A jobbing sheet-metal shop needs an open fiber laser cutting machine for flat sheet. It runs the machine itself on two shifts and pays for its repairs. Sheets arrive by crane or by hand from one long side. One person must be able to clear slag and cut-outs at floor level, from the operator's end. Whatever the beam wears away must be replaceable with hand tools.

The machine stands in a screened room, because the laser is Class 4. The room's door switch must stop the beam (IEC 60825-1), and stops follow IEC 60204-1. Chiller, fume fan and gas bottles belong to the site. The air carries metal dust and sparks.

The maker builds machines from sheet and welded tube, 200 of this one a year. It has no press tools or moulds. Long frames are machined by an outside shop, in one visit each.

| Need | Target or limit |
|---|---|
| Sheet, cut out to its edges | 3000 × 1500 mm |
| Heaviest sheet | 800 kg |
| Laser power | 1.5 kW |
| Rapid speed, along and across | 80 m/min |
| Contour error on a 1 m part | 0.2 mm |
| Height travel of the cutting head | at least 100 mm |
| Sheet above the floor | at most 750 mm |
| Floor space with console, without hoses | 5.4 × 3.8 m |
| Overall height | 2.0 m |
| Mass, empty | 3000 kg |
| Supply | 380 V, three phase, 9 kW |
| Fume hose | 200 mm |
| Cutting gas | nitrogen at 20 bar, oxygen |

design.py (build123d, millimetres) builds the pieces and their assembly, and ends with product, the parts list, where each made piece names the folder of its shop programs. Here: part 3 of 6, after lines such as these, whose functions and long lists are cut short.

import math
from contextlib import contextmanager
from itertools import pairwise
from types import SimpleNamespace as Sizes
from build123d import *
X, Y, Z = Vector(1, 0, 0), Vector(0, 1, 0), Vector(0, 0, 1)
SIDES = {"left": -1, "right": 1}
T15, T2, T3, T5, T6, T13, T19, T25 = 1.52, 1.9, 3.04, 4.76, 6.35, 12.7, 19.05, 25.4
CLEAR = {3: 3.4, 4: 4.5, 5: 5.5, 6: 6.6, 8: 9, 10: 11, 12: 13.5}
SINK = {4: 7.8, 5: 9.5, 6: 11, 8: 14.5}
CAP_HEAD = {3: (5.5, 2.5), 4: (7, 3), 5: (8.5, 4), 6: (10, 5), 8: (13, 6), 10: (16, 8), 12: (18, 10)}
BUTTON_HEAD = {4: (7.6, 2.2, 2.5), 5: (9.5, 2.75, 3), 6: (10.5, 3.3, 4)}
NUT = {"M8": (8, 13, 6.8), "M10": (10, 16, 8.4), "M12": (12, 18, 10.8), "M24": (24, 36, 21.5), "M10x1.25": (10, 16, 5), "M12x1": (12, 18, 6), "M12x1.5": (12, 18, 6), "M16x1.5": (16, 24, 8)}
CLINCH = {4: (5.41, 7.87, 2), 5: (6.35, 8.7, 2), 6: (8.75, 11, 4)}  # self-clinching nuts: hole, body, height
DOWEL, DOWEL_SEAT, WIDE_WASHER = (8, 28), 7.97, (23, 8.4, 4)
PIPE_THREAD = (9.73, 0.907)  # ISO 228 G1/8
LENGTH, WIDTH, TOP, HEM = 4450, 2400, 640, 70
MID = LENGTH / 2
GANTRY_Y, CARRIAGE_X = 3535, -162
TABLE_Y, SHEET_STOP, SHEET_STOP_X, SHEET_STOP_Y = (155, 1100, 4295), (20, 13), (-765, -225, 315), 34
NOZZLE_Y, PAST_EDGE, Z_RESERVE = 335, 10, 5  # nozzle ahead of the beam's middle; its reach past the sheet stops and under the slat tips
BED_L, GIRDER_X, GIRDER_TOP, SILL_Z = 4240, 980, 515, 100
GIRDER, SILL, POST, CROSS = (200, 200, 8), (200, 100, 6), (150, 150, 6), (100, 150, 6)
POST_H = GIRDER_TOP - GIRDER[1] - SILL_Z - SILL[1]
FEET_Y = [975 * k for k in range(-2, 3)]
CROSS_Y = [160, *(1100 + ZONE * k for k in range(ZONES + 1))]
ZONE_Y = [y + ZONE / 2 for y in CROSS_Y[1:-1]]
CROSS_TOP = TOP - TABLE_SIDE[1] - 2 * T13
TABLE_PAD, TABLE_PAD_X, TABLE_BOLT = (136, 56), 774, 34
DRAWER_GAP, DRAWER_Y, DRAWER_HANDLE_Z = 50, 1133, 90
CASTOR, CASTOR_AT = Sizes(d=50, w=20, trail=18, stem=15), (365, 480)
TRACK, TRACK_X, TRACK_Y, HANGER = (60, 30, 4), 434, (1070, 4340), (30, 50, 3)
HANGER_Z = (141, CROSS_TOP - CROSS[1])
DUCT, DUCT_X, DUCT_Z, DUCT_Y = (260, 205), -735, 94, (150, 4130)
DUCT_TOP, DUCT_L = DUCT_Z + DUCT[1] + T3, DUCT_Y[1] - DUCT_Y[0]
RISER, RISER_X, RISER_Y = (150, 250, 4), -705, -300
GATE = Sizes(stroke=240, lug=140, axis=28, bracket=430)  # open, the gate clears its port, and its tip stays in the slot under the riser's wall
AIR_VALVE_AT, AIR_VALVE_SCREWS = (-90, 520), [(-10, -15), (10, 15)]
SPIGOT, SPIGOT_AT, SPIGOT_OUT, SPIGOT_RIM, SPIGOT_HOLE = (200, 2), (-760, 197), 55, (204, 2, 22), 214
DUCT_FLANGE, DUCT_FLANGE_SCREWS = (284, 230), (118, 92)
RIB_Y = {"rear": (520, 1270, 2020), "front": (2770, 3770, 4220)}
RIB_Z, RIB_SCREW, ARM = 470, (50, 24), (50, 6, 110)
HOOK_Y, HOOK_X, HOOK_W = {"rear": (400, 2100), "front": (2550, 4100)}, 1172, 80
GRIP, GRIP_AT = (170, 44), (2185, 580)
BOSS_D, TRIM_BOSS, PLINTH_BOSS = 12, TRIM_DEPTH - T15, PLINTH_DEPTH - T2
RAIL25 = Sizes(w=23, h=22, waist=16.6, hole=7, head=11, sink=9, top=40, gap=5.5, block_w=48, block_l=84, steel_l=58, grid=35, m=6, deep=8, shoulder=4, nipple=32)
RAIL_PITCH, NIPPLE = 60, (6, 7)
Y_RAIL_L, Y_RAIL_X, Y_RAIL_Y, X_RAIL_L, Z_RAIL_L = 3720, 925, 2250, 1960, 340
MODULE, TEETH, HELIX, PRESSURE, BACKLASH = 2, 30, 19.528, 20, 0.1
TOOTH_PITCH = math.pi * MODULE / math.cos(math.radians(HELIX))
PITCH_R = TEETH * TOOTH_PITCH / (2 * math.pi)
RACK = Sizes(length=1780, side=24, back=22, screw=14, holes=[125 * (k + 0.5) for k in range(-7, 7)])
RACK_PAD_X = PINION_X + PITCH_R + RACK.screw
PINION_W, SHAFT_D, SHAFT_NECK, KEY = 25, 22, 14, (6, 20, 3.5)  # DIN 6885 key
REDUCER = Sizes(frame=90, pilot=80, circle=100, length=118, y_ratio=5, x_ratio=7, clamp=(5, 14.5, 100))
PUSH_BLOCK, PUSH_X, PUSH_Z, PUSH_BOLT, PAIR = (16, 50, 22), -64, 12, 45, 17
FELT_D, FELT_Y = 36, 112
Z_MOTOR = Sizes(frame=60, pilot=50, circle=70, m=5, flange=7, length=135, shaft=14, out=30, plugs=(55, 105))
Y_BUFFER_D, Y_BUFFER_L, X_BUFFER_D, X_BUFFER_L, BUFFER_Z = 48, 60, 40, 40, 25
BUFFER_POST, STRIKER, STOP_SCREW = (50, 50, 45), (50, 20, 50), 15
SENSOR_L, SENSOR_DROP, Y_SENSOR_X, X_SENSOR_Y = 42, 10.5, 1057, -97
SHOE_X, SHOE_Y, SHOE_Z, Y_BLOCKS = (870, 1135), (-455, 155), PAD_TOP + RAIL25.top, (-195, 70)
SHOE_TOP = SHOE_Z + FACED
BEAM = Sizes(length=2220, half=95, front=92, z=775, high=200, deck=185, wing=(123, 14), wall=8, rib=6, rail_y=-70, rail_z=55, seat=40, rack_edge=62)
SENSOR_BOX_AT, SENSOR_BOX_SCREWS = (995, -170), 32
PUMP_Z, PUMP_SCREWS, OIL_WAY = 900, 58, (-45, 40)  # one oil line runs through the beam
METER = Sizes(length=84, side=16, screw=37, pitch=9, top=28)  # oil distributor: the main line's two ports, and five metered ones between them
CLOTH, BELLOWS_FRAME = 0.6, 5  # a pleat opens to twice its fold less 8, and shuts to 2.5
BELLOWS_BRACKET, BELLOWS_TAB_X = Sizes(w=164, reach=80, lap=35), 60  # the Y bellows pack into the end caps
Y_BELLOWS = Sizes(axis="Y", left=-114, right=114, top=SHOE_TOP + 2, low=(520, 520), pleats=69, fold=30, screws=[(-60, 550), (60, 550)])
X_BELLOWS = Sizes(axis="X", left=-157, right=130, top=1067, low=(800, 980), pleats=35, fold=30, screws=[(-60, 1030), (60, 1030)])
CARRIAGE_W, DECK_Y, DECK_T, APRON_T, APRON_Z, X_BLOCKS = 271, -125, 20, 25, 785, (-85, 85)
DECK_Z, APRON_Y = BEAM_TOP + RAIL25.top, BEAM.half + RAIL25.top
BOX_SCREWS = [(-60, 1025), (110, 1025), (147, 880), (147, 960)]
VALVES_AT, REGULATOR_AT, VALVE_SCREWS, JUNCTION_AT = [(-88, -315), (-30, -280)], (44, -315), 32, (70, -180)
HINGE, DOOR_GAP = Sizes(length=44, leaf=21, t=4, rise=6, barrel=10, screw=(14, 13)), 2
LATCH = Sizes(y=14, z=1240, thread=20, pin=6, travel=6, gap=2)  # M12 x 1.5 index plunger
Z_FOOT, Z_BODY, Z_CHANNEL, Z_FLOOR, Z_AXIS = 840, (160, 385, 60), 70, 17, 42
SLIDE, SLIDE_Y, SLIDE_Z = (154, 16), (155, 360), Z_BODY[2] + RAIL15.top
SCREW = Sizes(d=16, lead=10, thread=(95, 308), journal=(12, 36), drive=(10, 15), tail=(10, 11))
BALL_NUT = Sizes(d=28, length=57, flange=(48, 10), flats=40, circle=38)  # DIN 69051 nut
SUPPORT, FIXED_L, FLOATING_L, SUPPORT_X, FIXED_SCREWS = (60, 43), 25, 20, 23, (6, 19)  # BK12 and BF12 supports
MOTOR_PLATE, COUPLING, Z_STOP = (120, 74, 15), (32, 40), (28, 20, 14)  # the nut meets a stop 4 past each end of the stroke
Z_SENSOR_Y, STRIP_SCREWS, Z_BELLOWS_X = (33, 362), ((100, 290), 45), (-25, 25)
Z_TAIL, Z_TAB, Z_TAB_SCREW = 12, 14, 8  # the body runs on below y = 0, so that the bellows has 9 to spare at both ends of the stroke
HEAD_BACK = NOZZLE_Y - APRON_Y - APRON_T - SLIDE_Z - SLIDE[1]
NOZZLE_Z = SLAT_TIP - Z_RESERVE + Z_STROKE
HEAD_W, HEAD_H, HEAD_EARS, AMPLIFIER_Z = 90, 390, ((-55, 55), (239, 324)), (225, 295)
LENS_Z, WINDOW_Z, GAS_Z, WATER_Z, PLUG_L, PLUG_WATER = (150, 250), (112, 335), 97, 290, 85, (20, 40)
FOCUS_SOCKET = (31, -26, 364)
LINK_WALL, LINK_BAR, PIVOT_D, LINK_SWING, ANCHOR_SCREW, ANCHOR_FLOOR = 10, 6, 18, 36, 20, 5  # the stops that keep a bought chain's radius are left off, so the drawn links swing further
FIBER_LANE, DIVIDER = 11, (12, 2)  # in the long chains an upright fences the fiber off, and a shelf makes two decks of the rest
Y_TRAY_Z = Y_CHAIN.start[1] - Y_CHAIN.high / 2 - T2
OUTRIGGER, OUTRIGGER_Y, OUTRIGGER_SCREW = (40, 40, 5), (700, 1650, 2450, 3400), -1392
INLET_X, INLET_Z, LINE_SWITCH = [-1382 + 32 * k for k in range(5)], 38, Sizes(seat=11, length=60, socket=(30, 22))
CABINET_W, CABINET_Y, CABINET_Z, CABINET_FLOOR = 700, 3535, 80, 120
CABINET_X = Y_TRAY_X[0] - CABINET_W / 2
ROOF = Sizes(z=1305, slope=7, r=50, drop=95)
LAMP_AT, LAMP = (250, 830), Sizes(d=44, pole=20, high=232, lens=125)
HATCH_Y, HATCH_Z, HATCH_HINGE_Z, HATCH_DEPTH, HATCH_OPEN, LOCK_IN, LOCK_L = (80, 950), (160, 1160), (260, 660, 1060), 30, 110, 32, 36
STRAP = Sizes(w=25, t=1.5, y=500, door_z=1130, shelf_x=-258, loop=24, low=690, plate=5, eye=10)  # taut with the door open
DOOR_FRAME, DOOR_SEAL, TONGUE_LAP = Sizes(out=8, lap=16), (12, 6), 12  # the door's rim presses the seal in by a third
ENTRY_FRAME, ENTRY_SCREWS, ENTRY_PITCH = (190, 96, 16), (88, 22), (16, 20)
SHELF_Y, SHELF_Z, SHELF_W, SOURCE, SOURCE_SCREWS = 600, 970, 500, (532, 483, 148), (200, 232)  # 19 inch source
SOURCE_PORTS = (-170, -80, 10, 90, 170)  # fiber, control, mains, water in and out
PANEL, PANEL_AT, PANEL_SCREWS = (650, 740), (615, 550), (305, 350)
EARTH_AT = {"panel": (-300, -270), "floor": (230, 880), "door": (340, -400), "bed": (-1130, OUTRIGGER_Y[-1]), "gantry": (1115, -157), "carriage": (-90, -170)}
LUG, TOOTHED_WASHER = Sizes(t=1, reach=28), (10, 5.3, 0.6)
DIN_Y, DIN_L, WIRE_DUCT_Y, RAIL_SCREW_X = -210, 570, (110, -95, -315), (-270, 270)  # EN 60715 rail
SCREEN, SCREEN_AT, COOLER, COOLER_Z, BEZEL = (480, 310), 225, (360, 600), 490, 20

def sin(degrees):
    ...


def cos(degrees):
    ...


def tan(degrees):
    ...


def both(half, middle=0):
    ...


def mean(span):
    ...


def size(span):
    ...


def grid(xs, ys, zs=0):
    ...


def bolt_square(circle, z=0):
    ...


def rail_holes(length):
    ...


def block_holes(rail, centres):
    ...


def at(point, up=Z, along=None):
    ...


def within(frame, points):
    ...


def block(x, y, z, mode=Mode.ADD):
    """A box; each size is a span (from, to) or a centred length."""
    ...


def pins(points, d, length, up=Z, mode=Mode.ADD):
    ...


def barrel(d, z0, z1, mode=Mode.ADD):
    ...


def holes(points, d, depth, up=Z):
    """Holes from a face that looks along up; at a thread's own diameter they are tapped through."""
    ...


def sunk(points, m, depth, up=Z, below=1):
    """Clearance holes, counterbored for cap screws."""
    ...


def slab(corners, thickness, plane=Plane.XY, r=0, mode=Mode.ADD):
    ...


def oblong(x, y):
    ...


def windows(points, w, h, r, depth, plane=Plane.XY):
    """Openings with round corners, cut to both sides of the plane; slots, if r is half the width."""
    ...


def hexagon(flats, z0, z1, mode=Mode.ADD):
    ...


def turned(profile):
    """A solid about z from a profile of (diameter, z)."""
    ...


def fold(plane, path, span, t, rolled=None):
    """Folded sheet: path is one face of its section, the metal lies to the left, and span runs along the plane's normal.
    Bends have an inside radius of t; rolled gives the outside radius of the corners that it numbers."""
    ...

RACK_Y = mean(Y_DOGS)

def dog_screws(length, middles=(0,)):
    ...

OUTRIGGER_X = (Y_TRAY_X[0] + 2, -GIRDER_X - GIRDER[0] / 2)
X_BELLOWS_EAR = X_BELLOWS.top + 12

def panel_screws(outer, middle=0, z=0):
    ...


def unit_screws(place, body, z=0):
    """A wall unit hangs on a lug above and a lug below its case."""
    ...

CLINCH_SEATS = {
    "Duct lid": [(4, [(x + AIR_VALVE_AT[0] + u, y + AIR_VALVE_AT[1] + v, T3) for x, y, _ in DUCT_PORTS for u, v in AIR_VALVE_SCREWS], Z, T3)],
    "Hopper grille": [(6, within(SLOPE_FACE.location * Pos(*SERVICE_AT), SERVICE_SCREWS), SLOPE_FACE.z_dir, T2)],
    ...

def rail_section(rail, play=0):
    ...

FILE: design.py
def make_rail(rail, length):
    with BuildPart() as bar:
        slab(rail_section(rail), length, Plane.YZ.offset(-length / 2))
        with Locations(*grid(rail_holes(length), 0, rail.h)):
            CounterBoreHole(rail.hole / 2, rail.head / 2, rail.sink)
    return bar.part


def make_guide_block(rail):
    with BuildPart() as guide:
        block(rail.steel_l, rail.block_w, (rail.gap, rail.top))
        block(rail.block_l, rail.block_w - 2, (rail.gap, rail.top - 2))  # end caps with wipers
        slab(rail_section(rail, 0.05), rail.block_l, Plane.YZ.offset(-rail.block_l / 2), mode=Mode.SUBTRACT)
        holes(block_holes(rail, [(0, 0, rail.top)]), rail.m, rail.deep)
        pins([(rail.block_l / 2, 0, rail.nipple)], *NIPPLE, X)  # takes the oil line
    return guide.part


FLANK = tan(PRESSURE) / cos(HELIX)  # slope of a flank in the plane of the pinion


def make_rack():
    """Its pitch line is the y axis, and its teeth point to -x."""
    half, root, count = TOOTH_PITCH / 4 - BACKLASH / 2, 1.25 * MODULE, round(RACK.length / TOOTH_PITCH / 2) + 2
    tooth = [(root, -half - root * FLANK), (-MODULE, MODULE * FLANK - half), (-MODULE, half - MODULE * FLANK), (root, half + root * FLANK)]
    edge = [(x, y + k * TOOTH_PITCH - RACK.side / 2 * tan(HELIX)) for k in range(-count, count + 1) for x, y in tooth]
    with BuildPart() as rack:
        with BuildSketch():
            Polygon((RACK.back, edge[0][1]), (RACK.back, edge[-1][1]), *edge[::-1], align=None)
        extrude(amount=RACK.side / cos(HELIX), dir=(0, sin(HELIX), cos(HELIX)))
        block(3 * RACK.side, RACK.length, 3 * RACK.side, Mode.INTERSECT)
        with Locations(*grid(RACK.screw, RACK.holes, RACK.side)):
            CounterBoreHole(3.5, SINK[6] / 2, 9)
    return rack.part


def make_pinion():
    """A tooth of its lower face points to +x."""
    base = PITCH_R / math.hypot(1, FLANK)

    def flank(r, tooth, side):
        roll = math.sqrt(max(r * r / base / base - 1, 0))
        angle = 2 * math.pi * tooth / TEETH + side * (math.pi / 2 / TEETH + FLANK - math.atan(FLANK) - roll + math.atan(roll))
        return r * math.cos(angle), r * math.sin(angle)

    root, tip = PITCH_R - 1.25 * MODULE, PITCH_R + MODULE
    with BuildSketch() as wheel:
        with BuildLine():
            for k in range(TEETH):
                for side in (-1, 1):
                    ThreePointArc(flank(base, k, side), flank(PITCH_R, k, side), flank(tip, k, side))
                Line(flank(tip, k, -1), flank(tip, k, 1))
                ThreePointArc(flank(base, k, 1), flank(root, k + 0.5, 0), flank(base, k + 1, -1))
        make_face()
    with BuildPart() as pinion:
        add(Solid.extrude_linear_with_rotation(wheel.face(), (0, 0, 0), (0, 0, PINION_W), math.degrees(PINION_W * tan(HELIX) / PITCH_R)))
        barrel(SHAFT_D, 0, PINION_W, Mode.SUBTRACT)
        block((0, SHAFT_D / 2 + 2.8), KEY[0], (0, PINION_W), Mode.SUBTRACT)
    return pinion.part


KEY_PLANE = Plane((SHAFT_D / 2 - KEY[2], 0, -SHAFT_NECK - (PINION_W - 1) / 2), x_dir=Z, z_dir=X)
SHAFT_END = 1 - SHAFT_NECK - PINION_W


def make_pinion_key():
    with BuildPart() as key:
        with BuildSketch(KEY_PLANE):
            SlotOverall(KEY[1], KEY[0])
        extrude(amount=KEY[0])
    return key.part


def make_reducer_case(motor):
    top, adapter = REDUCER.length, max(motor.frame, REDUCER.frame)
    with BuildPart() as case:
        slab(oblong(REDUCER.frame, REDUCER.frame), 44, r=8)
        barrel(REDUCER.frame - 4, 44, top - 36)  # ring gear
        slab(oblong(adapter, adapter), 36, Plane.XY.offset(top - 36), r=8)
        turned([(0, 0), (0, -8), (REDUCER.pilot - 1, -8), (REDUCER.pilot - 0.03, -7.5), (REDUCER.pilot - 0.03, 0)])
        barrel(30.1, -8, 30, Mode.SUBTRACT)
        barrel(70.4, 29.9, 62.1, Mode.SUBTRACT)
        barrel(40.1, 62, top, Mode.SUBTRACT)
        barrel(46.2, 65.9, 72.1, Mode.SUBTRACT)
        holes([(0, 0, top)], motor.pilot, 5)
        holes(bolt_square(REDUCER.circle), 6, 14, -Z)
        holes(bolt_square(motor.circle, top), motor.m, 18)
        holes([(0, 0, top)], 48, 30)
        holes([(adapter / 2, *REDUCER.clamp[1:])], 10, adapter / 2, X)  # a key reaches the clamp hub
    return case.part


def make_reducer_output():
    with BuildPart() as shaft:
        turned([(0, SHAFT_END), (SHAFT_D - 1, SHAFT_END), (SHAFT_D, SHAFT_END + 0.5), (SHAFT_D, -SHAFT_NECK), (30, -SHAFT_NECK), (30, 30), (70, 30), (70, 62), (17, 62), (17, 40), (0, 40)])
        add(make_pinion_key(), mode=Mode.SUBTRACT)
        holes([(0, 0, SHAFT_END)], 8, 19, -Z)
    return shaft.part


def make_reducer_input(motor):
    top = REDUCER.length - 8
    with BuildPart() as hub:
        turned([(0, 41), (16, 41), (16, 63), (40, 63), (40, 66), (46, 66), (46, 72), (40, 72), (40, top), (0, top)])
        holes([(0, 0, top)], motor.shaft, motor.out - 6)
        block(1.5, (0, 20), (top + 6 - motor.out, top), Mode.SUBTRACT)
        pins([REDUCER.clamp], 9, 20, X, Mode.SUBTRACT)
        holes([REDUCER.clamp], CLEAR[5], REDUCER.clamp[0], X)
        holes([REDUCER.clamp], 5, 25, X)
    return hub.part


def make_motor_stator(motor):
    """The flange lies on z = 0; the power and encoder plugs stand on -x."""
    f, cap = motor.frame, motor.length - 24
    with BuildPart() as case:
        block(f, f, (motor.flange, cap))
        chamfer(case.edges().filter_by(Axis.Z), f - (motor.circle / 2 - motor.m - 1) / cos(45))
        slab(oblong(f, f), motor.flange, r=4)
        turned([(0, cap), (0.8 * f, cap), (0.8 * f, motor.length - 3), (0.8 * f - 6, motor.length), (0, motor.length)])  # encoder
        turned([(0, 0), (0, -3), (motor.pilot - 1, -3), (motor.pilot - 0.03, -2.5), (motor.pilot - 0.03, 0)])
        for z in motor.plugs:
            block((-f / 2 - 8, 0), 16, both(8, z))
            pins([(-f / 2 - 15, -20, z)], 20, 40, Y)
        holes(bolt_square(motor.circle, motor.flange), CLEAR[motor.m], motor.flange)
        barrel(motor.shaft + 0.1, -3, cap, Mode.SUBTRACT)
        barrel(f / 2 + 1, 19.9, cap - 14.9, Mode.SUBTRACT)
    return case.part


def make_motor_rotor(motor):
    with BuildPart() as rotor:
        barrel(motor.shaft, -motor.out, motor.length - 26)
        chamfer(rotor.edges().sort_by(Axis.Z)[0], 0.5)
        barrel(motor.frame / 2, 20, motor.length - 39)
    return rotor.part


def make_ball_screw():
    """Upright, with z from the Z unit's y = 0."""
    (low, top), journal, drive = SCREW.thread, SCREW.journal, SCREW.drive
    with BuildPart() as screw:
        barrel(SCREW.d, low, top)
        barrel(journal[0], top, top + journal[1])
        barrel(drive[0], top + journal[1], top + journal[1] + drive[1])
        barrel(SCREW.tail[0], low - SCREW.tail[1], low)
        ends = screw.edges().filter_by(GeomType.CIRCLE).sort_by(Axis.Z)
        chamfer([ends[0], ends[-1]], 0.5)
    return screw.part


def make_ball_nut():
    d, t = BALL_NUT.flange
    with BuildPart() as nut:
        barrel(d, 0, t)
        block(d + 1, BALL_NUT.flats, (0, t), Mode.INTERSECT)
        barrel(BALL_NUT.d - 0.03, t - BALL_NUT.length, 0)
        chamfer(nut.edges().sort_by(Axis.Z)[0], 0.8)
        holes(bolt_square(BALL_NUT.circle, t), CLEAR[5], t)
        holes([(0, 0, t)], SCREW.d + 0.4, BALL_NUT.length)
    return nut.part


def make_screw_support(length, screws):
    base = Z_FLOOR - Z_AXIS
    with BuildPart() as support:
        block(SUPPORT[0], (base, base + SUPPORT[1]), (0, length))
        barrel(18.1, 0, length, Mode.SUBTRACT)
        barrel(24.1, length / 2 - 4.05, length / 2 + 4.05, Mode.SUBTRACT)
        sunk(grid(both(SUPPORT_X), base + SUPPORT[1], screws), 5, SUPPORT[1], Y)
    return support.part


def make_support_ring(length, bore, proud):
    with BuildPart() as ring:
        barrel(18, 0, length + proud)
        barrel(24, length / 2 - 4, length / 2 + 4)
        barrel(bore, 0, length + proud, Mode.SUBTRACT)
    return ring.part


def make_bearing_nut():
    with BuildPart() as nut:
        slab(oblong(19, 19), 7, r=2)
        holes([(0, 0, 7)], SCREW.journal[0], 7)
        pins([(9, 0, 3.5)], 4, 2, X)  # set screw on a brass pad
    return nut.part


def make_coupling():
    d, length = COUPLING
    with BuildPart() as coupling:
        turned([(SCREW.drive[0], 0), (d, 0), (d, 15), (d - 6, 15), (d - 6, 25), (d, 25), (d, length), (Z_MOTOR.shaft, length), (Z_MOTOR.shaft, 20), (SCREW.drive[0], 20)])
        for span in ((0, 12), (length - 12, length)):
            block((0, d), 1.2, span, Mode.SUBTRACT)  # the screw across each slit is left off
    return coupling.part


def make_ring(d, bore, thickness):
    with BuildPart() as ring:
        barrel(d, 0, thickness)
        barrel(bore, 0, thickness, Mode.SUBTRACT)
    return ring.part


def make_buffer(d, length):
    with BuildPart() as buffer:
        turned([(0, -16), (8, -16), (8, 0), (d, 0), (d, length - 4), (d - 8, length), (0, length)])
    return buffer.part


def make_felt_wheel():
    with BuildPart() as wheel:
        turned([(0, -38), (FELT_D, -38), (FELT_D, -16), (16, -16), (16, 0), (8, 0), (8, 14), (0, 14)])  # its teeth, which mesh with the rack, are left off, and wheel and axle are drawn as one
    return wheel.part


def make_oil_pump():
    with BuildPart() as pump:
        slab(oblong(2 * PUMP_SCREWS + 16, 30), 3, r=4)
        slab(oblong(96, (-55, 10)), 52, r=10)  # tank
        slab(oblong(100, (10, 55)), 54, r=4)
        pins([(25, 55, 28)], 26, 10, Y)
        holes(grid(both(PUMP_SCREWS), 0, 3), CLEAR[5], 3)
    return pump.part


def make_oil_distributor():
    with BuildPart() as distributor:
        block(METER.length, METER.side, (0, METER.side))
        pins(grid([METER.pitch * k for k in range(-3, 4)], 0), 7, METER.top)
        holes(grid(both(METER.screw), 0, METER.side), CLEAR[4], METER.side)
    return distributor.part


def make_foot(base, high, m, top):
    with BuildPart() as foot:
        turned([(0, 0), (base, 0), (base, high / 2), (2 * m, high), (m, high), (m, top), (0, top)])
        hexagon(1.5 * m, high, high + m / 2)
    return foot.part


def make_castor():
    c, axle = CASTOR, CASTOR.d / 2 - HEM
    with BuildPart() as castor:
        turned([(0, -14), (40, -14), (40, -4), (34, 0), (10, 0), (10, c.stem), (0, c.stem)])
        for y in (-c.w / 2 - 4, c.w / 2 + 2):
            slab([(-14, -12), (14, -12), (c.trail + 9, axle - 8), (c.trail - 9, axle - 8)], 2, Plane.YZ.offset(y))
        pins([(-c.w / 2 - 6, c.trail, axle)], 9, c.w + 12, X)
        pins([(-c.w / 2, c.trail, axle)], c.d, c.w, X)  # wheel and swivel turn, but are drawn as one
    return castor.part


def make_sheet_stop():
    d, high = SHEET_STOP
    with BuildPart() as stop:
        turned([(0, -8), (6, -8), (6, 0), (d, 0), (d, high - 1), (d - 2, high), (0, high)])
        hexagon(5, high - 5, high, Mode.SUBTRACT)
    return stop.part


def make_cylinder_barrel():
    """ISO 6432, bore 25; the rod leaves toward +z."""
    back = -GATE.stroke - 64
    with BuildPart() as body:
        turned([(0, back), (30, back), (30, back + 17), (27, back + 17), (27, -17), (30, -17), (30, 0), (22, 0), (22, 22), (10.1, 22), (10.1, -20), (25, -20), (25, back + 24), (0, back + 24)])
    return body.part


ROD_END = GATE.bracket - GATE.lug + 11


def make_cylinder_rod():
    with BuildPart() as rod:
        turned([(0, -40), (24.9, -40), (24.9, -20), (10, -20), (10, ROD_END), (0, ROD_END)])
    return rod.part


def make_air_valve():
    with BuildPart() as valve:
        block(32, 60, (0, 18))
        block(26, (30, 80), (0, 24))
        block(24, (48, 76), (24, 46))
        holes([(x, y, 18) for x, y in AIR_VALVE_SCREWS], CLEAR[4], 18)
    return valve.part


VALVE_PORT, VALVE_SOCKET, REGULATOR_SOCKET, TEE = (0, 32, 18), (13, 11, 90), 110, Sizes(run=38, fork=18, branch=22)


def make_gas_valve():
    with BuildPart() as valve:
        slab(oblong(2 * VALVE_SCREWS + 14, 24), 3, r=4)
        block(40, 44, (3, 32))
        slab(oblong(42, 38), 50, Plane.XY.offset(32), r=6)  # coil
        hexagon(14, 82, 88)
        pins([VALVE_SOCKET], 9, 8, -Z)  # keyed M8 socket
        pins([(0, -32, 18)], 16, 64, Y)
        holes([VALVE_PORT], PIPE_THREAD[0], 9, Y)
        holes(grid(both(VALVE_SCREWS), 0, 3), CLEAR[4], 3)
    return valve.part


def make_gas_tee():
    with BuildPart() as tee:
        barrel(PIPE_THREAD[0], -7, 0)
        hexagon(15, 0, 6)
        barrel(14, 6, TEE.run)
        pins([(0, 0, TEE.fork)], 12, TEE.branch, -Y)
        barrel(6, -7, TEE.run, Mode.SUBTRACT)
        pins([(0, 0, TEE.fork)], 4, TEE.branch, -Y, Mode.SUBTRACT)
    return tee.part


def make_gas_regulator():
    with BuildPart() as valve:
        slab(oblong(2 * VALVE_SCREWS + 14, 40), 3, r=4)
        block(50, 50, (3, 42))
        slab(oblong(52, 52), 56, Plane.XY.offset(42), r=5)
        block(26, (-26, -25), (70, 85), Mode.SUBTRACT)  # display
        barrel(14, 98, REGULATOR_SOCKET)  # keyed M12 socket
        pins([(0, -36, 22)], 16, 72, Y)
        holes(grid(both(VALVE_SCREWS), 0, 3), CLEAR[4], 3)
    return valve.part


def make_sensor():
    with BuildPart() as sensor:
        turned([(0, 0), (10.5, 0), (10.5, 2), (12, 2), (12, SENSOR_L - 4), (8, SENSOR_L - 4), (8, SENSOR_L), (0, SENSOR_L)])
    return sensor.part


def make_junction_box():
    with BuildPart() as box:
        slab(oblong(2 * SENSOR_BOX_SCREWS + 14, 30), 3, r=4)
        slab(oblong(50, 30), 22, r=3)
        pins(grid((-18, -6, 6, 18), (-7, 7), 22), 9, 8)  # keyed M8 sockets
        holes(grid(both(SENSOR_BOX_SCREWS), 0, 3), CLEAR[4], 3)
    return box.part


# Bellows and drag chains


def arch(b, outer, inner):
    return [(b.left + outer, b.low[0]), (b.left + inner, b.low[0]), (b.left + inner, b.top - inner), (b.right - inner, b.top - inner),
            (b.right - inner, b.low[1]), (b.right - outer, b.low[1]), (b.right - outer, b.top - outer), (b.left + outer, b.top - outer)]


def pleats(b, length):
    """Pleated cloth between two stiffeners, from y = 0 to the flange that ends at length."""
    way = math.copysign(1, length)
    step = (length - way * 3 * BELLOWS_FRAME) / (2 * b.pleats)
    skin, depth = CLOTH * b.fold / abs(step), math.sqrt(b.fold**2 - step**2)
    folds = []
    for k in range(2 * b.pleats + 1):
        with BuildSketch(Plane.XZ.offset(-way * BELLOWS_FRAME - k * step)) as crease:
            Polygon(*arch(b, k % 2 * (depth - skin), k % 2 * (depth - skin) + skin), align=None)
        folds.append(crease.sketch.face())
    loft(folds, ruled=True, clean=False)
    for y in (way * BELLOWS_FRAME / 2, length - 1.5 * way * BELLOWS_FRAME):
        slab(arch(b, 0, b.fold), BELLOWS_FRAME, Plane.XZ.offset(-y - BELLOWS_FRAME / 2))


def make_bellows_flange(b):
    with BuildPart() as flange:
        slab(arch(b, 0, b.fold), BELLOWS_FRAME, Plane.XZ.offset(-BELLOWS_FRAME / 2))
        for x, z in b.screws:
            block(both(9, x), BELLOWS_FRAME, (z - 8, b.top - 1))
            holes([(x, BELLOWS_FRAME / 2, z)], 5, BELLOWS_FRAME, Y)
    return flange.part


Y_BELLOWS_L = {end: flange - GANTRY_Y - y for end, flange, y in zip(("rear", "front"), both(BED_L / 2 + BELLOWS_BRACKET.reach, MID), SHOE_Y)}
X_BELLOWS_L = -BEAM.length / 2 - (CARRIAGE_X - CARRIAGE_W / 2 - T2)
Z_BELLOWS = Sizes(axis="Z", left=-77, right=77, top=SLIDE_Z + SLIDE[1] - 2, low=(64, 64), pleats=9, fold=13, screws=[(x, SLIDE_Z - 18) for x in Z_BELLOWS_X])


def make_y_bellows(length):
    inward = -math.copysign(1, length)
    with BuildPart() as bellows:
        pleats(Y_BELLOWS, length)
        for x in both(BELLOWS_TAB_X):
            block(both(12, x), (-inward, inward * STRIKER[1]), (SHOE_TOP, Y_BELLOWS.top))
            holes([(x, inward * STRIKER[1] / 2, Y_BELLOWS.top)], CLEAR[5], 2)
    return bellows.part


def make_x_bellows():
    with BuildPart() as bellows:
        pleats(X_BELLOWS, X_BELLOWS_L)
        block(2 * PAIR + 20, (-BELLOWS_FRAME, 0), (X_BELLOWS.top - 1, X_BELLOWS_EAR + 8))
        holes(grid(both(PAIR), 0, X_BELLOWS_EAR), CLEAR[4], BELLOWS_FRAME, Y)
        holes([(-y, 0, z) for y, z in BOX_SCREWS[2:]], 11, 3.5, Y)
    return bellows.part


def make_z_bellows():
    with BuildPart() as bellows:
        pleats(Z_BELLOWS, -SLIDE_Y[0] - Z_TAIL)
        block(70, (-BELLOWS_FRAME, 0), (Z_BELLOWS.top - 1, Z_BELLOWS.top + 4))
        block(70, (0, Z_TAB), (Z_BELLOWS.top + 2, Z_BELLOWS.top + 4))
        holes(grid(Z_BELLOWS_X, Z_TAB_SCREW, Z_BELLOWS.top + 4), CLEAR[4], 2)
    return bellows.part

def chain_cheeks(chain):
    """The side plates of a link from x = 0 to its pitch: the outer lap behind, the inner lap ahead."""
    half, r, lap = chain.wide / 2, chain.high / 2, LINK_WALL / 2
    for side in SIDES.values():
        for x, span, y, bore in ((0, (0, chain.pitch - r - 0.5), (half - lap + 0.1, half), PIVOT_D + 0.3), (chain.pitch, (r + 0.5, chain.pitch), (half - LINK_WALL, half - lap - 0.1), PIVOT_D)):
            pins([(x, side * y[0], 0)], chain.high - 1, size(y), Y * side)
            block(span, (side * y[0], side * y[1]), chain.high - 1)
            holes([(x, side * y[1], 0)], bore, size(y), Y * side)
        block((r + 0.5, chain.pitch - r - 0.5), (side * (half - LINK_WALL), side * half), chain.high - 1)


def make_chain_link(chain):
    with BuildPart() as link:
        chain_cheeks(chain)
        for side in SIDES.values():
            block(both(chain.pitch / 2 - 12, chain.pitch / 2), chain.wide - 2 * LINK_WALL - 1, (side * (chain.high / 2 - LINK_BAR), side * (chain.high - 1) / 2))
            block((chain.high / 2 + 1, chain.pitch - 12), chain.wide - 2 * LINK_WALL, (side * (chain.high / 2 - LINK_BAR), side * (chain.high - 1) / 2))
        if chain.fiber:
            along, wall = both(DIVIDER[0] / 2, chain.pitch / 2), chain.fiber * (chain.wide / 2 - LINK_WALL)
            fence = wall - chain.fiber * FIBER_LANE
            block(along, (fence, fence - chain.fiber * DIVIDER[1]), chain.high - 2 * LINK_BAR)
            block(along, (fence, -wall), DIVIDER[1])
    return link.part


def make_chain_anchor(chain):
    floor = (-chain.high / 2, ANCHOR_FLOOR - chain.high / 2)
    with BuildPart() as anchor:
        chain_cheeks(chain)
        block(both(12, chain.pitch / 2), chain.wide - 2 * LINK_WALL - 1, floor)
        block((chain.high / 2 + 1, chain.pitch / 2 + 12), chain.wide - 2 * LINK_WALL, floor)
        holes(grid(chain.pitch / 2, both(ANCHOR_SCREW), floor[1]), CLEAR[4], ANCHOR_FLOOR)
        with Locations((chain.pitch / 2, 0, mean(floor))), GridLocations(16, 10, 2, (chain.wide - 2 * LINK_WALL) // 10 - 1):
            Box(4, 3, ANCHOR_FLOOR, mode=Mode.SUBTRACT)  # slots for the cable ties that take the strain
    return anchor.part


def make_chain_pivots(chain):
    """The pair of pins that joins two links."""
    with BuildPart() as pair:
        for side in SIDES.values():
            pins([(chain.pitch, side * (chain.wide / 2 - LINK_WALL), 0)], PIVOT_D, LINK_WALL + 0.5, Y * side)
    return pair.part


# Cutting head, from the nozzle's tip


def make_head_body():
    (ears_x, ears_z), half = HEAD_EARS, HEAD_W / 2
    with BuildPart() as head:
        turned([(0, 32), (36, 32), (36, 40), (60, 52), (60, 85), (0, 85)])  # height sensor
        slab(oblong(76, 76), 105, Plane.XY.offset(85), r=5)
        slab(oblong(HEAD_W, 84), 160, Plane.XY.offset(190), r=6)
        barrel(40, 350, HEAD_H)  # QBH socket
        pins([FOCUS_SOCKET], 12, 14, -Z)  # keyed M12 socket of the focus drive
        block(70, (-HEAD_BACK, -40), (ears_z[0] + 6, ears_z[1] + 12))
        block(size(ears_x) + 20, (-HEAD_BACK, 10 - HEAD_BACK), (ears_z[0] + 6, ears_z[1] + 12))
        for x in ears_x:
            block(both(10, x), (-HEAD_BACK, 10 - HEAD_BACK), both(10, ears_z[0]))
        holes(grid(ears_x, 10 - HEAD_BACK, ears_z), CLEAR[6], 10, Y)
        pins(grid(both(24), 38, LENS_Z[0]), 10, 6, Y)  # centring screws
        pins(grid(both(half - 8), 42, (200, 340)), 7, 1.5, Y)
        pins([(-38, 0, GAS_Z)], 14, 26, -X)  # cutting gas
        pins(grid(-half, both(18), WATER_Z), 12, 18, -X)  # cooling water
        barrel(12, 32, 85, Mode.SUBTRACT)
        barrel(26, 85, 350, Mode.SUBTRACT)
        barrel(20, 350, HEAD_H, Mode.SUBTRACT)
        holes([(-64, 0, GAS_Z)], 6, 64, -X)
        pins(grid(0, 0, LENS_Z), 30, 4, mode=Mode.SUBTRACT)
        pins([(0, 0, WINDOW_Z[1])], 30, 2, mode=Mode.SUBTRACT)
        block(44, (-22, 38), both(6, WINDOW_Z[0] + 1), Mode.SUBTRACT)
        holes(grid(half, 0, AMPLIFIER_Z), 4, 8, X)
    return head.part


def make_window_drawer():
    with BuildPart() as drawer:
        block(43.8, (-21.8, 38), both(6, 1))
        block(64, (38, 43), both(9, 1))
        pins(grid(both(26), 43, 1), 10, 8, Y)
        barrel(26, -5, 7, Mode.SUBTRACT)
        barrel(30, 0, 2, Mode.SUBTRACT)
    return drawer.part


def make_lens():
    with BuildPart() as lens:
        with BuildSketch(Plane.XZ):
            with BuildLine():
                Polyline((0, 6), (0, 0), (15, 0), (15, 4), (12.5, 4))
                TangentArc((0, 6), (12.5, 4), tangent=(1, 0))
            make_face()
        revolve(axis=Axis.Z)
    return lens.part


def make_cover_glass():
    with BuildPart() as glass:
        barrel(30, 0, 2)
    return glass.part


def make_ceramic_ring():
    with BuildPart() as ring:
        turned([(14, 15), (28, 15), (28, 24), (32, 24), (32, 32), (12, 32), (12, 20), (14, 20)])
    return ring.part


def make_lock_ring():
    with BuildPart() as ring:
        turned([(28.4, 21), (40, 21), (43, 23), (43, 39), (36, 39), (36, 24), (28.4, 24)])
    return ring.part


def make_nozzle():
    with BuildPart() as nozzle:
        turned([(1.5, 0), (5, 0), (28, 10), (28, 15), (14, 15), (14, 20), (10, 20)])
    return nozzle.part


def make_fiber_plug():
    with BuildPart() as plug:
        turned([(0, -35), (20, -35), (20, 0), (36, 0), (36, 3), (30, 3), (30, 50), (18, 58), (12, PLUG_L), (0, PLUG_L)])
        pins(grid(0, 0, PLUG_WATER), 10, 30, -X)  # cooling water
    return plug.part


def make_fiber_collar():
    with BuildPart() as collar:
        turned([(40, -20), (52, -20), (52, 4), (46, 7), (30.4, 7), (30.4, 3), (40, 3)])
    return collar.part


def make_height_amplifier():
    with BuildPart() as amplifier:
        slab(oblong(30, size(AMPLIFIER_Z) + 14), 3, r=3)
        slab(oblong(40, size(AMPLIFIER_Z) - 16), 22, r=3)
        pins([(12, -size(AMPLIFIER_Z) / 2 - 2, 13)], 9, size(AMPLIFIER_Z) + 4, Y)
        holes(grid(0, both(size(AMPLIFIER_Z) / 2), 3), CLEAR[4], 3)
    return amplifier.part


# Fittings and electrics


def hinge_leaf(way):
    h = HINGE
    block((-h.rise, h.t - h.rise), (way * (h.barrel / 2 + 1), way * h.leaf), h.length)
    holes(grid(h.t - h.rise, way * h.screw[0], both(h.screw[1])), CLEAR[4], h.t, X)


def make_fixed_leaf():
    h = HINGE
    with BuildPart() as leaf:
        hinge_leaf(-1)
        for span in ((-h.length / 2, -10), (10, h.length / 2)):
            barrel(h.barrel, *span)
            block((-h.rise, h.t - h.rise), (-h.barrel / 2 - 1, -1), span)
        barrel(5, -10, 10)
    return leaf.part


def make_swinging_leaf():
    h = HINGE
    with BuildPart() as leaf:
        hinge_leaf(1)
        barrel(h.barrel, -9.95, 9.95)
        block((-h.rise, h.t - h.rise), (1, h.barrel / 2 + 1), 19.9)
        barrel(5.04, -10, 10, Mode.SUBTRACT)
    return leaf.part


def make_latch_body():
    with BuildPart() as body:
        barrel(12, -LATCH.thread, 0)
        hexagon(14, 0, 7)
        barrel(LATCH.pin + 0.06, -LATCH.thread, 7, Mode.SUBTRACT)
        barrel(8.1, -16, LATCH.travel - 14, Mode.SUBTRACT)
    return body.part


def make_latch_pin():
    tip, d = -LATCH.thread - LATCH.travel, LATCH.pin
    with BuildPart() as pin:
        turned([(0, tip), (d - 1, tip), (d, tip + 0.5), (d, 7.3), (15.5, 7.3), (17, 15), (25, 22), (25, 25), (14, 31.3), (0, 31.3)])
        barrel(8, -16, -14)
    return pin.part


def make_door_strap():
    """Hanging slack, with x from the door's inner face."""
    s, eye = STRAP, STRAP.shelf_x + CABINET_W / 2 - T2
    with BuildPart() as strap:
        fold(Plane.XZ, [(0, s.door_z + 12), (0, s.low), (s.loop, s.low), (s.loop, SHELF_Z), (eye + 12, SHELF_Z)], s.w, s.t, dict.fromkeys((1, 2, 3), 11))
        holes([(0, 0, s.door_z)], s.eye, s.t, -X)
        holes([(eye, 0, SHELF_Z)], CLEAR[5], s.t, -Z)
    return strap.part


def make_strap_plate():
    with BuildPart() as plate:
        slab(oblong(STRAP.w, STRAP.w), STRAP.plate, r=4)
        barrel(STRAP.eye, -STRAP.t, 0)  # this collar bears on the door, and the strap swivels on it
        holes([(0, 0, STRAP.plate)], 5, STRAP.plate + STRAP.t)
    return plate.part


def make_grip():
    w, h = GRIP
    with BuildPart() as grip:
        slab(oblong(w, h), 2, r=6)
        slab(oblong(w - 8.2, h - 8.2), 18, Plane.XY.offset(-18), r=3)
        for side in SIDES.values():  # barbs
            slab([(side * (h / 2 - 4.2), -T2 - 0.1), (side * (h / 2 - 3.4), -T2 - 0.1), (side * (h / 2 - 4.2), -8)], 40, Plane.YZ.offset(-20))
        windows([(0, 0)], w - 11, h - 11, 2, 16.5)
    return grip.part


def make_grommet(w, h, r, grip):
    """For a hole or a window in sheet that lies from z = 0 to grip."""
    with BuildPart() as grommet:
        for grow, (z0, z1), mode in ((1.5, (-2, 0), Mode.ADD), (0, (0, grip), Mode.ADD), (1.5, (grip, grip + 2), Mode.ADD), (-2.5, (-2, grip + 2), Mode.SUBTRACT)):
            if w == 2 * r:
                barrel(w + 2 * grow, z0, z1, mode)
            else:
                slab(oblong(w + 2 * grow, h + 2 * grow), z1 - z0, Plane.XY.offset(z0), r + grow, mode)
    return grommet.part


def make_entry_grommet():
    """A split frame that shuts round a slit rubber insert for each line; its halves and inserts are drawn as one."""
    w, h, t = ENTRY_FRAME
    with BuildPart() as frame:
        slab(oblong(w, h), t, Plane.XY.offset(-t), r=5)
        for name, d in ENTRY_LINES.items():
            holes([(*entry_place(name), 0)], d, t)
        holes(grid(*map(both, ENTRY_SCREWS)), 4, 9)
    return frame.part


def make_door_seal():
    (wide, t), w, h = DOOR_SEAL, size(HATCH_Y) - 4 - T2, size(HATCH_Z) - 4 - T2
    with BuildPart() as seal:
        block(w + wide, h + wide, (0, t))
        block(w - wide, h - wide, (0, t), Mode.SUBTRACT)
    return seal.part


def make_bulkhead(bore, union_nut=False):
    with BuildPart() as fitting:
        hexagon(20, 0, 6)
        barrel(14, 6, 16)
        if union_nut:
            hexagon(17, 9, 21)
        barrel(16, -18, 0)
        barrel(bore, -18, 21, Mode.SUBTRACT)
    return fitting.part


def make_line_switch(bore):
    """A flow or pressure switch, whose union nut goes onto the inner end of a bulkhead."""
    s = LINE_SWITCH
    with BuildPart() as switch:
        hexagon(22, 0, 12)
        barrel(26, 12, s.length - 12)
        barrel(14, s.length - 12, s.length)
        pins([(0, 0, s.socket[0])], 9, s.socket[1], Y)  # keyed M8 socket
        barrel(16, 0, 9, Mode.SUBTRACT)
        barrel(bore, 0, s.length, Mode.SUBTRACT)
    return switch.part


def make_gland(m, bore):
    with BuildPart() as gland:
        hexagon(m + 5, 0, 18)
        barrel(m, -11, 26)
        barrel(bore, -11, 26, Mode.SUBTRACT)
    return gland.part


def make_wall_unit(body):
    """A drive, controller or filter: a vented case with two lugs and its plugs in front."""
    w, h, depth = body
    with BuildPart() as unit:
        block(w, h, (0, depth))
        block(24, h + 30, (0, 3))
        holes(unit_screws((0, 0), body, 3), CLEAR[4], 3)
        for y in (-0.3 * h, 0, 0.3 * h):
            block(0.4 * w, both(0.1 * h, y), (depth, depth + 10))
        with Locations(*grid(both(w / 2), 0, [depth * k / 8 for k in range(2, 7)])):
            Box(2, 0.7 * h, 3, mode=Mode.SUBTRACT)
    return unit.part


def make_din_rail():
    with BuildPart() as rail:
        slab([(-13.5, 0), (13.5, 0), (13.5, 6.5), (17.5, 6.5), (17.5, 7.5), (12.5, 7.5), (12.5, 1), (-12.5, 1), (-12.5, 7.5), (-17.5, 7.5), (-17.5, 6.5), (-13.5, 6.5)], DIN_L, Plane.YZ.offset(-DIN_L / 2))
        holes(grid(RAIL_SCREW_X, 0, 1), CLEAR[4], 1)
    return rail.part


def make_din_unit(body):
    w, h, depth = body
    poles = max(2, round(w / 16))
    with BuildPart() as unit:
        block(w, h, (4, depth - 14))
        block(w, 0.55 * h, (depth - 14, depth))
        block(w, 35.1, (6.45, 7.5), Mode.SUBTRACT)
        block(w, 33.8, (4, 6.45), Mode.SUBTRACT)  # the catch behind the rail's brim
        holes(grid([w * ((k + 0.5) / poles - 0.5) for k in range(poles)], both(0.39 * h), depth - 14), 6.5, 6)
    return unit.part


def make_wire_duct():
    with BuildPart() as duct:
        block(DIN_L, 36, (0, 50))
        block(DIN_L, 32, (2, 50), Mode.SUBTRACT)
        with Locations(*grid([30 * k for k in range(-8, 9)], 0, 32)):
            Box(10, 36, 36, mode=Mode.SUBTRACT)
        holes(grid(RAIL_SCREW_X, 0, 2), CLEAR[4], 2)
    return duct.part


def make_earth_lug():
    with BuildPart() as lug:
        barrel(TOOTHED_WASHER[0], 0, LUG.t)
        block((0, LUG.reach), 6, (0, LUG.t))
        pins([(LUG.reach, 0, 3.2)], 5.6, 14, -X)
        barrel(TOOTHED_WASHER[1], 0, LUG.t, Mode.SUBTRACT)
    return lug.part


def make_standoff(m, flats, length):
    with BuildPart() as standoff:
        hexagon(flats, 0, length)
        barrel(m, -m - 3, 0)
        holes([(0, 0, length)], m, 7)
    return standoff.part


def make_laser_source():
    """Its front looks to -x; fiber, water and plugs are at the back."""
    depth, w, h = SOURCE
    with BuildPart() as source:
        block(depth, w - 43, (0, h))
        block((-depth / 2, 3 - depth / 2), w, (0, h))
        block(2 * SOURCE_SCREWS[0] + 30, w, (0, 3))
        holes(grid(*map(both, SOURCE_SCREWS), 3), CLEAR[5], 3)
        for y in both(w / 2 - 35):
            block((-depth / 2 - 35, -depth / 2), both(6, y), (20, h - 20))
            block((-depth / 2 - 25, -depth / 2), both(6, y), (30, h - 30), Mode.SUBTRACT)
        pins(grid(-depth / 2, (-120, 0), h / 2), 30, 22, -X)  # key switch and stop button
        pins(grid(depth / 2, SOURCE_PORTS, h / 2), 24, 8, X)
    return source.part


def make_panel_unit(outer, proud, behind, louvres):
    """The touch screen or the cooler: a bezel, and a case that passes through the console."""
    w, h = outer[0] - 2 * BEZEL - 4, outer[1] - 2 * BEZEL - 4
    with BuildPart() as unit:
        slab(oblong(*outer), 4, r=6)
        block(w, h, (-behind, proud))
        holes(panel_screws(outer, z=4), CLEAR[4], 4)
        if louvres:
            with Locations(*grid(0, [h * ((k + 1) / (louvres + 1) - 0.5) for k in range(louvres)], proud)):
                Box(0.7 * w, 10, 8, mode=Mode.SUBTRACT)
    return unit.part


def make_button(head, rise):
    with BuildPart() as button:
        turned([(0, -13), (22, -13), (22, 0), (30, 0), (30, 8), (18, 8), (18, rise / 2), (head, rise / 2), (head, rise - 4), (head - 8, rise), (0, rise)])
    return button.part


def make_main_switch():
    with BuildPart() as switch:
        barrel(22, -13, 0)
        slab(oblong(64, 64), 6, r=6)
        barrel(48, 6, 16)
        block(12, 56, (16, 34))
    return switch.part


def make_contact_block(side):
    with BuildPart() as contacts:
        barrel(29, -13, 0)
        block(side, side + 8, (-45, -13))
        holes([(0, 0, 0)], 22, 12)
    return contacts.part


def make_signal_lamp():
    upright = Vector(0, sin(ROOF.slope), cos(ROOF.slope))
    with BuildPart() as lamp:
        turned([(0, -14), (16, -14), (16, 0), (56, 0), (56, 6), (30, 18), (0, 18)])
        pins([upright * 8], LAMP.pole, LAMP.high - LAMP.lens, upright)
        pins([upright * (LAMP.high - LAMP.lens)], LAMP.d, LAMP.lens, upright)
    return lamp.part


def make_lock_body():
    with BuildPart() as body:
        turned([(12.1, 0.05 - LOCK_L), (22, 0.05 - LOCK_L), (22, 0), (28, 0), (26, 5), (12.1, 5)])
    return body.part


def make_lock_knob():
    with BuildPart() as knob:
        turned([(0, -LOCK_L), (12, -LOCK_L), (12, 5.05), (20, 5.05), (20, 9), (0, 9)])
        block(6, 34, (9, 24))
        barrel(16, 9, 25)  # key cylinder
        block(2, 8, (17, 25), Mode.SUBTRACT)
        block(8, 8, (-LOCK_L - 2.8, -LOCK_L))
        holes([(0, 0, -LOCK_L - 3)], 4, 10, -Z)
    return knob.part


def make_lock_tongue():
    """Its edges are ramped, so that it draws the door in against the seal."""
    half = [(6, -LOCK_L), (13, -LOCK_L - 2.5), (13, -LOCK_L - 3)]
    with BuildPart() as tongue:
        slab(half + [(-y, z) for y, z in half[::-1]], LOCK_IN - DOOR_FRAME.lap + TONGUE_LAP + 9, Plane.YZ.offset(DOOR_FRAME.lap - LOCK_IN - TONGUE_LAP))
        block(8.05, 8.05, (-LOCK_L - 3, -LOCK_L), Mode.SUBTRACT)
    return tongue.part


# Standard fasteners


def make_cap_screw(m, length):
    head, key = CAP_HEAD[m]
    with BuildPart() as screw:
        turned([(0, -length), (m, -length), (m, 0), (head, 0), (head, m), (0, m)])
        hexagon(key, 0.45 * m, m, Mode.SUBTRACT)
    return screw.part


def make_button_screw(m, length):
    head, high, key = BUTTON_HEAD[m]
    with BuildPart() as screw:
        turned([(0, -length), (m, -length), (m, 0), (head, 0), (0.9 * head, 0.45 * high), (m, high), (0, high)])
        hexagon(key, 0.4 * high, high, Mode.SUBTRACT)
    return screw.part


def make_push_bolt():
    with BuildPart() as bolt:
        barrel(8, -PUSH_BOLT, 0)
        hexagon(13, 0, 5.3)
    return bolt.part


def make_nut(m, flats, high):
    with BuildPart() as nut:
        hexagon(flats, 0, high)
        holes([(0, 0, high)], m, high)
    return nut.part


def make_clinch_nut(m):
    shank, d, high = CLINCH[m]
    with BuildPart() as nut:
        turned([(m, -0.9), (shank, -0.9), (shank, 0), (d, 0), (d, high), (m, high)])
    return nut.part


def make_dowel():
    with BuildPart() as dowel:
        barrel(DOWEL[0], 0, DOWEL[1])
        chamfer(dowel.edges().filter_by(GeomType.CIRCLE), 0.6)
    return dowel.part


# Where each copy goes, in the order of assembly. Every screw on the gantry, the carriage and the slide goes in with threadlocker.

PLACES, BODIES, JOINS, JOINTS, COUPLES, LOOPS, CABLES = {}, {"bed": []}, [], [], [], [], []
BENCHES, EARTHS = [[]], {}
GANTRY = Pos(0, GANTRY_Y)
CARRIAGE = GANTRY * Pos(CARRIAGE_X, 0)
Z_UNIT = CARRIAGE * at((0, APRON_Y + APRON_T, Z_FOOT), Y, -X)
Z_SCREW = CARRIAGE * Pos(0, APRON_Y + APRON_T + Z_AXIS, Z_FOOT)
HEAD = CARRIAGE * Pos(0, NOZZLE_Y, NOZZLE_Z)
CABINET = Pos(CABINET_X, CABINET_Y)
WALL = CABINET * at((CABINET_W / 2 - T2 - TRIM_BOSS - T5, *PANEL_AT), -X, -Y)
SOURCE_SEAT = CABINET * Pos(0, SHELF_Y, SHELF_Z) * Rot(0, 0, -90)
HALF_TURN = Rot(0, 0, 180)


def numbers(vector):
    return [round(v, 4) + 0.0 for v in vector]


def heading(frame, way=Z):
    return (frame * Pos(way)).position - frame.position


def fit(piece, places, body="bed"):
    places = [p if isinstance(p, Location) else Pos(*p) for p in (places if isinstance(places, list) else [places])]
    had = PLACES.setdefault(piece, [])
    names = [f"{piece}-{len(had) + k + 1}" for k in range(len(places))]
    had.extend(places)
    BODIES.setdefault(body, []).extend(names)
    return names


def step(names, way=Z, travel=80, **more):
    """way: where the copies come from, or a list of moves from their place outward."""
    BENCHES[-1].append({"put": names, **more, **({"path": [numbers(move) for move in way]} if isinstance(way, list) else {"from": numbers(way), "travel": travel})})
    return names


def put(piece, places, body="bed", way=Z, travel=80):
    if piece not in CLINCH_SEATS:
        return step(fit(piece, places, body), way, travel)
    sheet = fit(piece, places, body)
    with bench(f"{sheet[0].lower()} with nuts", way, travel):
        step(sheet)
        for m, points, up, t in CLINCH_SEATS[piece]:
            join(screw(f"Clinch nut M{m}", within(Pos(-up * t), points), -up, PLACES[piece][-1], body, 10), sheet, "press")
    return sheet


@contextmanager
def bench(name, way=Z, travel=300, **more):
    BENCHES.append([])
    yield
    steps = BENCHES.pop()
    BENCHES[-1].append({"group": name, "steps": steps})
    step(["@" + name], way, travel, **more)


def join(these, those, how="weld"):
    JOINS.extend([a, b, how] for a in these for b in those)
    return these


def screw(kind, points, up=Z, frame=Location(), body="bed", travel=30):
    """Screws, nuts or washers that bear on the points and come from up."""
    return put(kind, [frame * at(p, up) for p in points], body, heading(frame, up), travel)


def joint(name, kind, on, moves, frame, axis=Z, **more):
    JOINTS.append({"name": name, "type": kind, "on": on, "moves": moves, "at": numbers(frame.position), "axis": numbers(heading(frame, axis)), **more})


def earth(name, frame, body="bed", way=None):
    """A screw that holds nothing but an earth lead; the washer's teeth bite through the coat."""
    EARTHS[name] = frame * Pos(Z=TOOTHED_WASHER[2])
    for piece, z in (("Earth washer", 0), ("Earth lug", TOOTHED_WASHER[2]), ("Button screw M5x10", TOOTHED_WASHER[2] + LUG.t)):
        put(piece, frame * Pos(Z=z), body, way or heading(frame), 30)


def facing(side, point):
    """A place whose x looks outboard."""
    return at((side * point[0], *point[1:]), Z, X * side)


def build_bed():
    sills, girders = {}, {}
    for side in SIDES.values():
        x, feet = side * GIRDER_X, [MID + y for y in FEET_Y]
        sills[side] = put("Sill", (x, MID, SILL_Z + SILL[1] / 2))
        join(put("Foot plate", grid(x, feet, SILL_Z - T19), way=X * side, travel=200), sills[side])
        posts = join(put("Bed post", grid(x, feet, SILL_Z + SILL[1] + POST_H / 2)), sills[side])
        girders[side] = join(put("Girder", (x, MID, GIRDER_TOP - GIRDER[1] / 2)), posts)
        for end in (-1, 1):
            pads = put("Rail pad", facing(side, (Y_RAIL_X, Y_RAIL_Y + end * Y_RAIL_L / 4, GIRDER_TOP))) + put("Rack pad", facing(side, (RACK_PAD_X, RACK_Y + end * RACK.length / 2, GIRDER_TOP)))
            join(pads, girders[side])
        join(put("Bed end plate", [facing(side, (GIRDER_X, y, 0)) for y in both((BED_L + T5) / 2, MID)], travel=520), sills[side] + girders[side])
        join(put("Bellows bracket", [at((x, MID + end * BED_L / 2, GIRDER_TOP), Z, X * end) for end in (-1, 1)]), girders[side])
        arms = [at((x + side * GIRDER[0] / 2, y + side * (RIB_SCREW[1] + ARM[0] / 2), RIB_Z), -Z, X * side) for ribs in RIB_Y.values() for y in ribs]
        join(put("Skirt arm", arms, way=X * side), girders[side])
        join(put("Skirt hook", [facing(side, (GIRDER_X + SILL[0] / 2, y, HEM)) for hooks in HOOK_Y.values() for y in hooks], way=X * side), sills[side])
    join(put("Outrigger", grid(mean(OUTRIGGER_X), OUTRIGGER_Y, Y_TRAY_Z - OUTRIGGER[1] / 2), way=-X), girders[-1])
    members = join(put("Cross member", grid(0, CROSS_Y, CROSS_TOP - CROSS[1] / 2), travel=300), girders[-1] + girders[1])
    hangers = [join(put("Track hanger", grid(both(TRACK_X - TRACK[1] / 2), y, mean(HANGER_Z)), way=-Y, travel=100), [member]) for y, member in zip(CROSS_Y[1:], members[1:])]
    for side, row in zip(SIDES.values(), zip(*hangers)):
        track = join(put("Drawer track", at((side * TRACK_X, mean(TRACK_Y), HANGER_Z[0] - TRACK[0] / 2), Z, -X * side), way=-X * side), row)
        join(put("Track flare", at((side * (TRACK_X - TRACK[1]), TRACK_Y[1], HANGER_Z[0] - T13 / 2), Z * side, X * side), way=Y), track)
    join(put("Drawer stop", (0, DRAWER_Y, HANGER_Z[0] + 30), way=Y), hangers[0])
    for seats, member in zip(TABLE_SEATS, members):
        join(put("Table pad", seats), [member])
    with bench("fume duct", -Z, 420):
        troughs = [put("Duct trough", (DUCT_X, y, DUCT_Z), way=Y)[0] for y in both(DUCT_L / 4, mean(DUCT_Y))]
        join(troughs[:1], troughs[1:])
        lid = join(put("Duct lid", (DUCT_X, mean(DUCT_Y), DUCT_TOP - T3)), troughs)
        join(put("Duct flange", (DUCT_X, DUCT_Y[1] + T6, SPIGOT_AT[1]), way=Y), lid + troughs[1:])
        join(put("Duct flange", (DUCT_X, DUCT_Y[0], SPIGOT_AT[1]), way=-Y), lid + troughs[:1])
        join(put("Duct hanger", grid(DUCT_X, CROSS_Y[1:-1], mean((DUCT_TOP, HANGER_Z[1])))), lid)
        for k, gate in enumerate(GATES):
            join([f"Duct hanger-{k + 1}"], [members[k + 1]])
            guide = join(put("Gate guide", gate), lid)
            join(put("Fume riser", gate * Pos(Z=T3)), guide)
            join(put("Cylinder bracket", gate * Pos(Y=GATE.bracket)), lid)
    for k, gate in enumerate(GATES, 1):
        body, nose = f"damper {k}", gate * at((0, GATE.bracket, GATE.axis), -Y)
        put("Damper gate", gate, body, [Y * (GATE.stroke + 10), Z * 6])
        with bench(f"damper cylinder {k}"):
            step(fit("Cylinder barrel", nose) + fit("Cylinder rod", nose, body))
            screw("Cylinder nut", [(0, 0, T3)], frame=nose, travel=ROD_END + 10)
            for y in (GATE.lug + NUT["M10x1.25"][2], GATE.lug - T2):
                screw("Nut M10x1.25", [(0, y, GATE.axis)], -Y, gate, body)
        put("Air valve", gate * Pos(*AIR_VALVE_AT), travel=30)
        screw("Cap screw M4x25", [(x, y, 18) for x, y in AIR_VALVE_SCREWS], frame=gate * Pos(*AIR_VALVE_AT))
        joint(body, "slide", "bed", body, nose, -Z, range=[0, GATE.stroke])
    with bench("fume spigot", [-Y * 20, X * 20, -Y * 200]):
        flange = put("Spigot flange", (DUCT_X, DUCT_Y[0] - T6, SPIGOT_AT[1]))
        mouth = at((SPIGOT_AT[0], -SPIGOT_OUT, SPIGOT_AT[1]), Y)
        spigot = join(put("Fume spigot", mouth, way=-Y), flange)
        join(put("Spigot rim", mouth, way=-Y), spigot)
    put("Duct end", (DUCT_X, DUCT_Y[1] + T6 + T3, SPIGOT_AT[1]), way=Y)
    for y, end in zip(DUCT_Y, (-1, 1)):
        screw("Cap screw M6x10", grid(both(DUCT_FLANGE_SCREWS[0], DUCT_X), y + end * (T6 + T3), both(DUCT_FLANGE_SCREWS[1], SPIGOT_AT[1])), Y * end)
    feet = grid(both(GIRDER_X), [MID + y for y in FEET_Y])
    screw("Nut M24", [(x, y, SILL_Z - T19) for x, y, _ in feet], -Z)
    put("Machine foot", feet, way=-Z, travel=130)
    earth("bed", at((*EARTH_AT["bed"], Y_TRAY_Z), Z, Y))


GATES = [Pos(RISER_X, y + RISER_Y, DUCT_TOP) for y in ZONE_Y]
# Where a cross tube of the table lies over the bolt, its pad is turned along the bed
TABLE_SEATS = [[at((side * (TABLE_PAD_X - TABLE_BOLT), y + out * CROSS[0] / 2, CROSS_TOP), Z, -Y * out) if out else facing(side, (TABLE_PAD_X, y, CROSS_TOP)) for side in SIDES.values()]
               for y, out in zip(CROSS_Y, (1, -1, 0, 0, 1))]


def lay_rail(piece, rail, frame, length, body):
    put(piece, frame, body, heading(frame))
    screw("Cap screw M6x25" if rail is RAIL25 else "Cap screw M4x20", grid(rail_holes(length), 0, rail.h - rail.sink), frame=frame, body=body)


def lay_rack(frame, body):
    rack = put("Rack", frame, body)
    screw("Cap screw M6x25", grid(RACK.screw, RACK.holes, RACK.side - 9), frame=frame, body=body)
    return rack[0], frame


def set_buffer(piece, frame, body):
    put("Buffer post", frame, body)
    screw("Cap screw M8x45", grid(both(STOP_SCREW), both(STOP_SCREW), BUFFER_POST[2] - 9), frame=frame, body=body, travel=60)
    screw(piece, [(0, BUFFER_POST[1] / 2, BUFFER_Z)], Y, frame, body)


def set_dog(piece, length, point, out, body):
    frame = at(point, out, Z.cross(out))
    put(piece, frame, body)
    screw("Button screw M5x10", grid(dog_screws(length), 0, T3), frame=frame, body=body)


def set_distributor(frame, body):
    put("Oil distributor", frame, body, heading(frame), 40)
    screw("Cap screw M4x25", grid(both(METER.screw), 0, METER.side), frame=frame, body=body)


def set_sensors(frames, reach, body):
    put("Proximity switch", frames, body, heading(frames[0]), 40)
    put("Nut M12x1", [frame * Pos(Z=reach) for frame in frames], body, heading(frames[0]), 40)
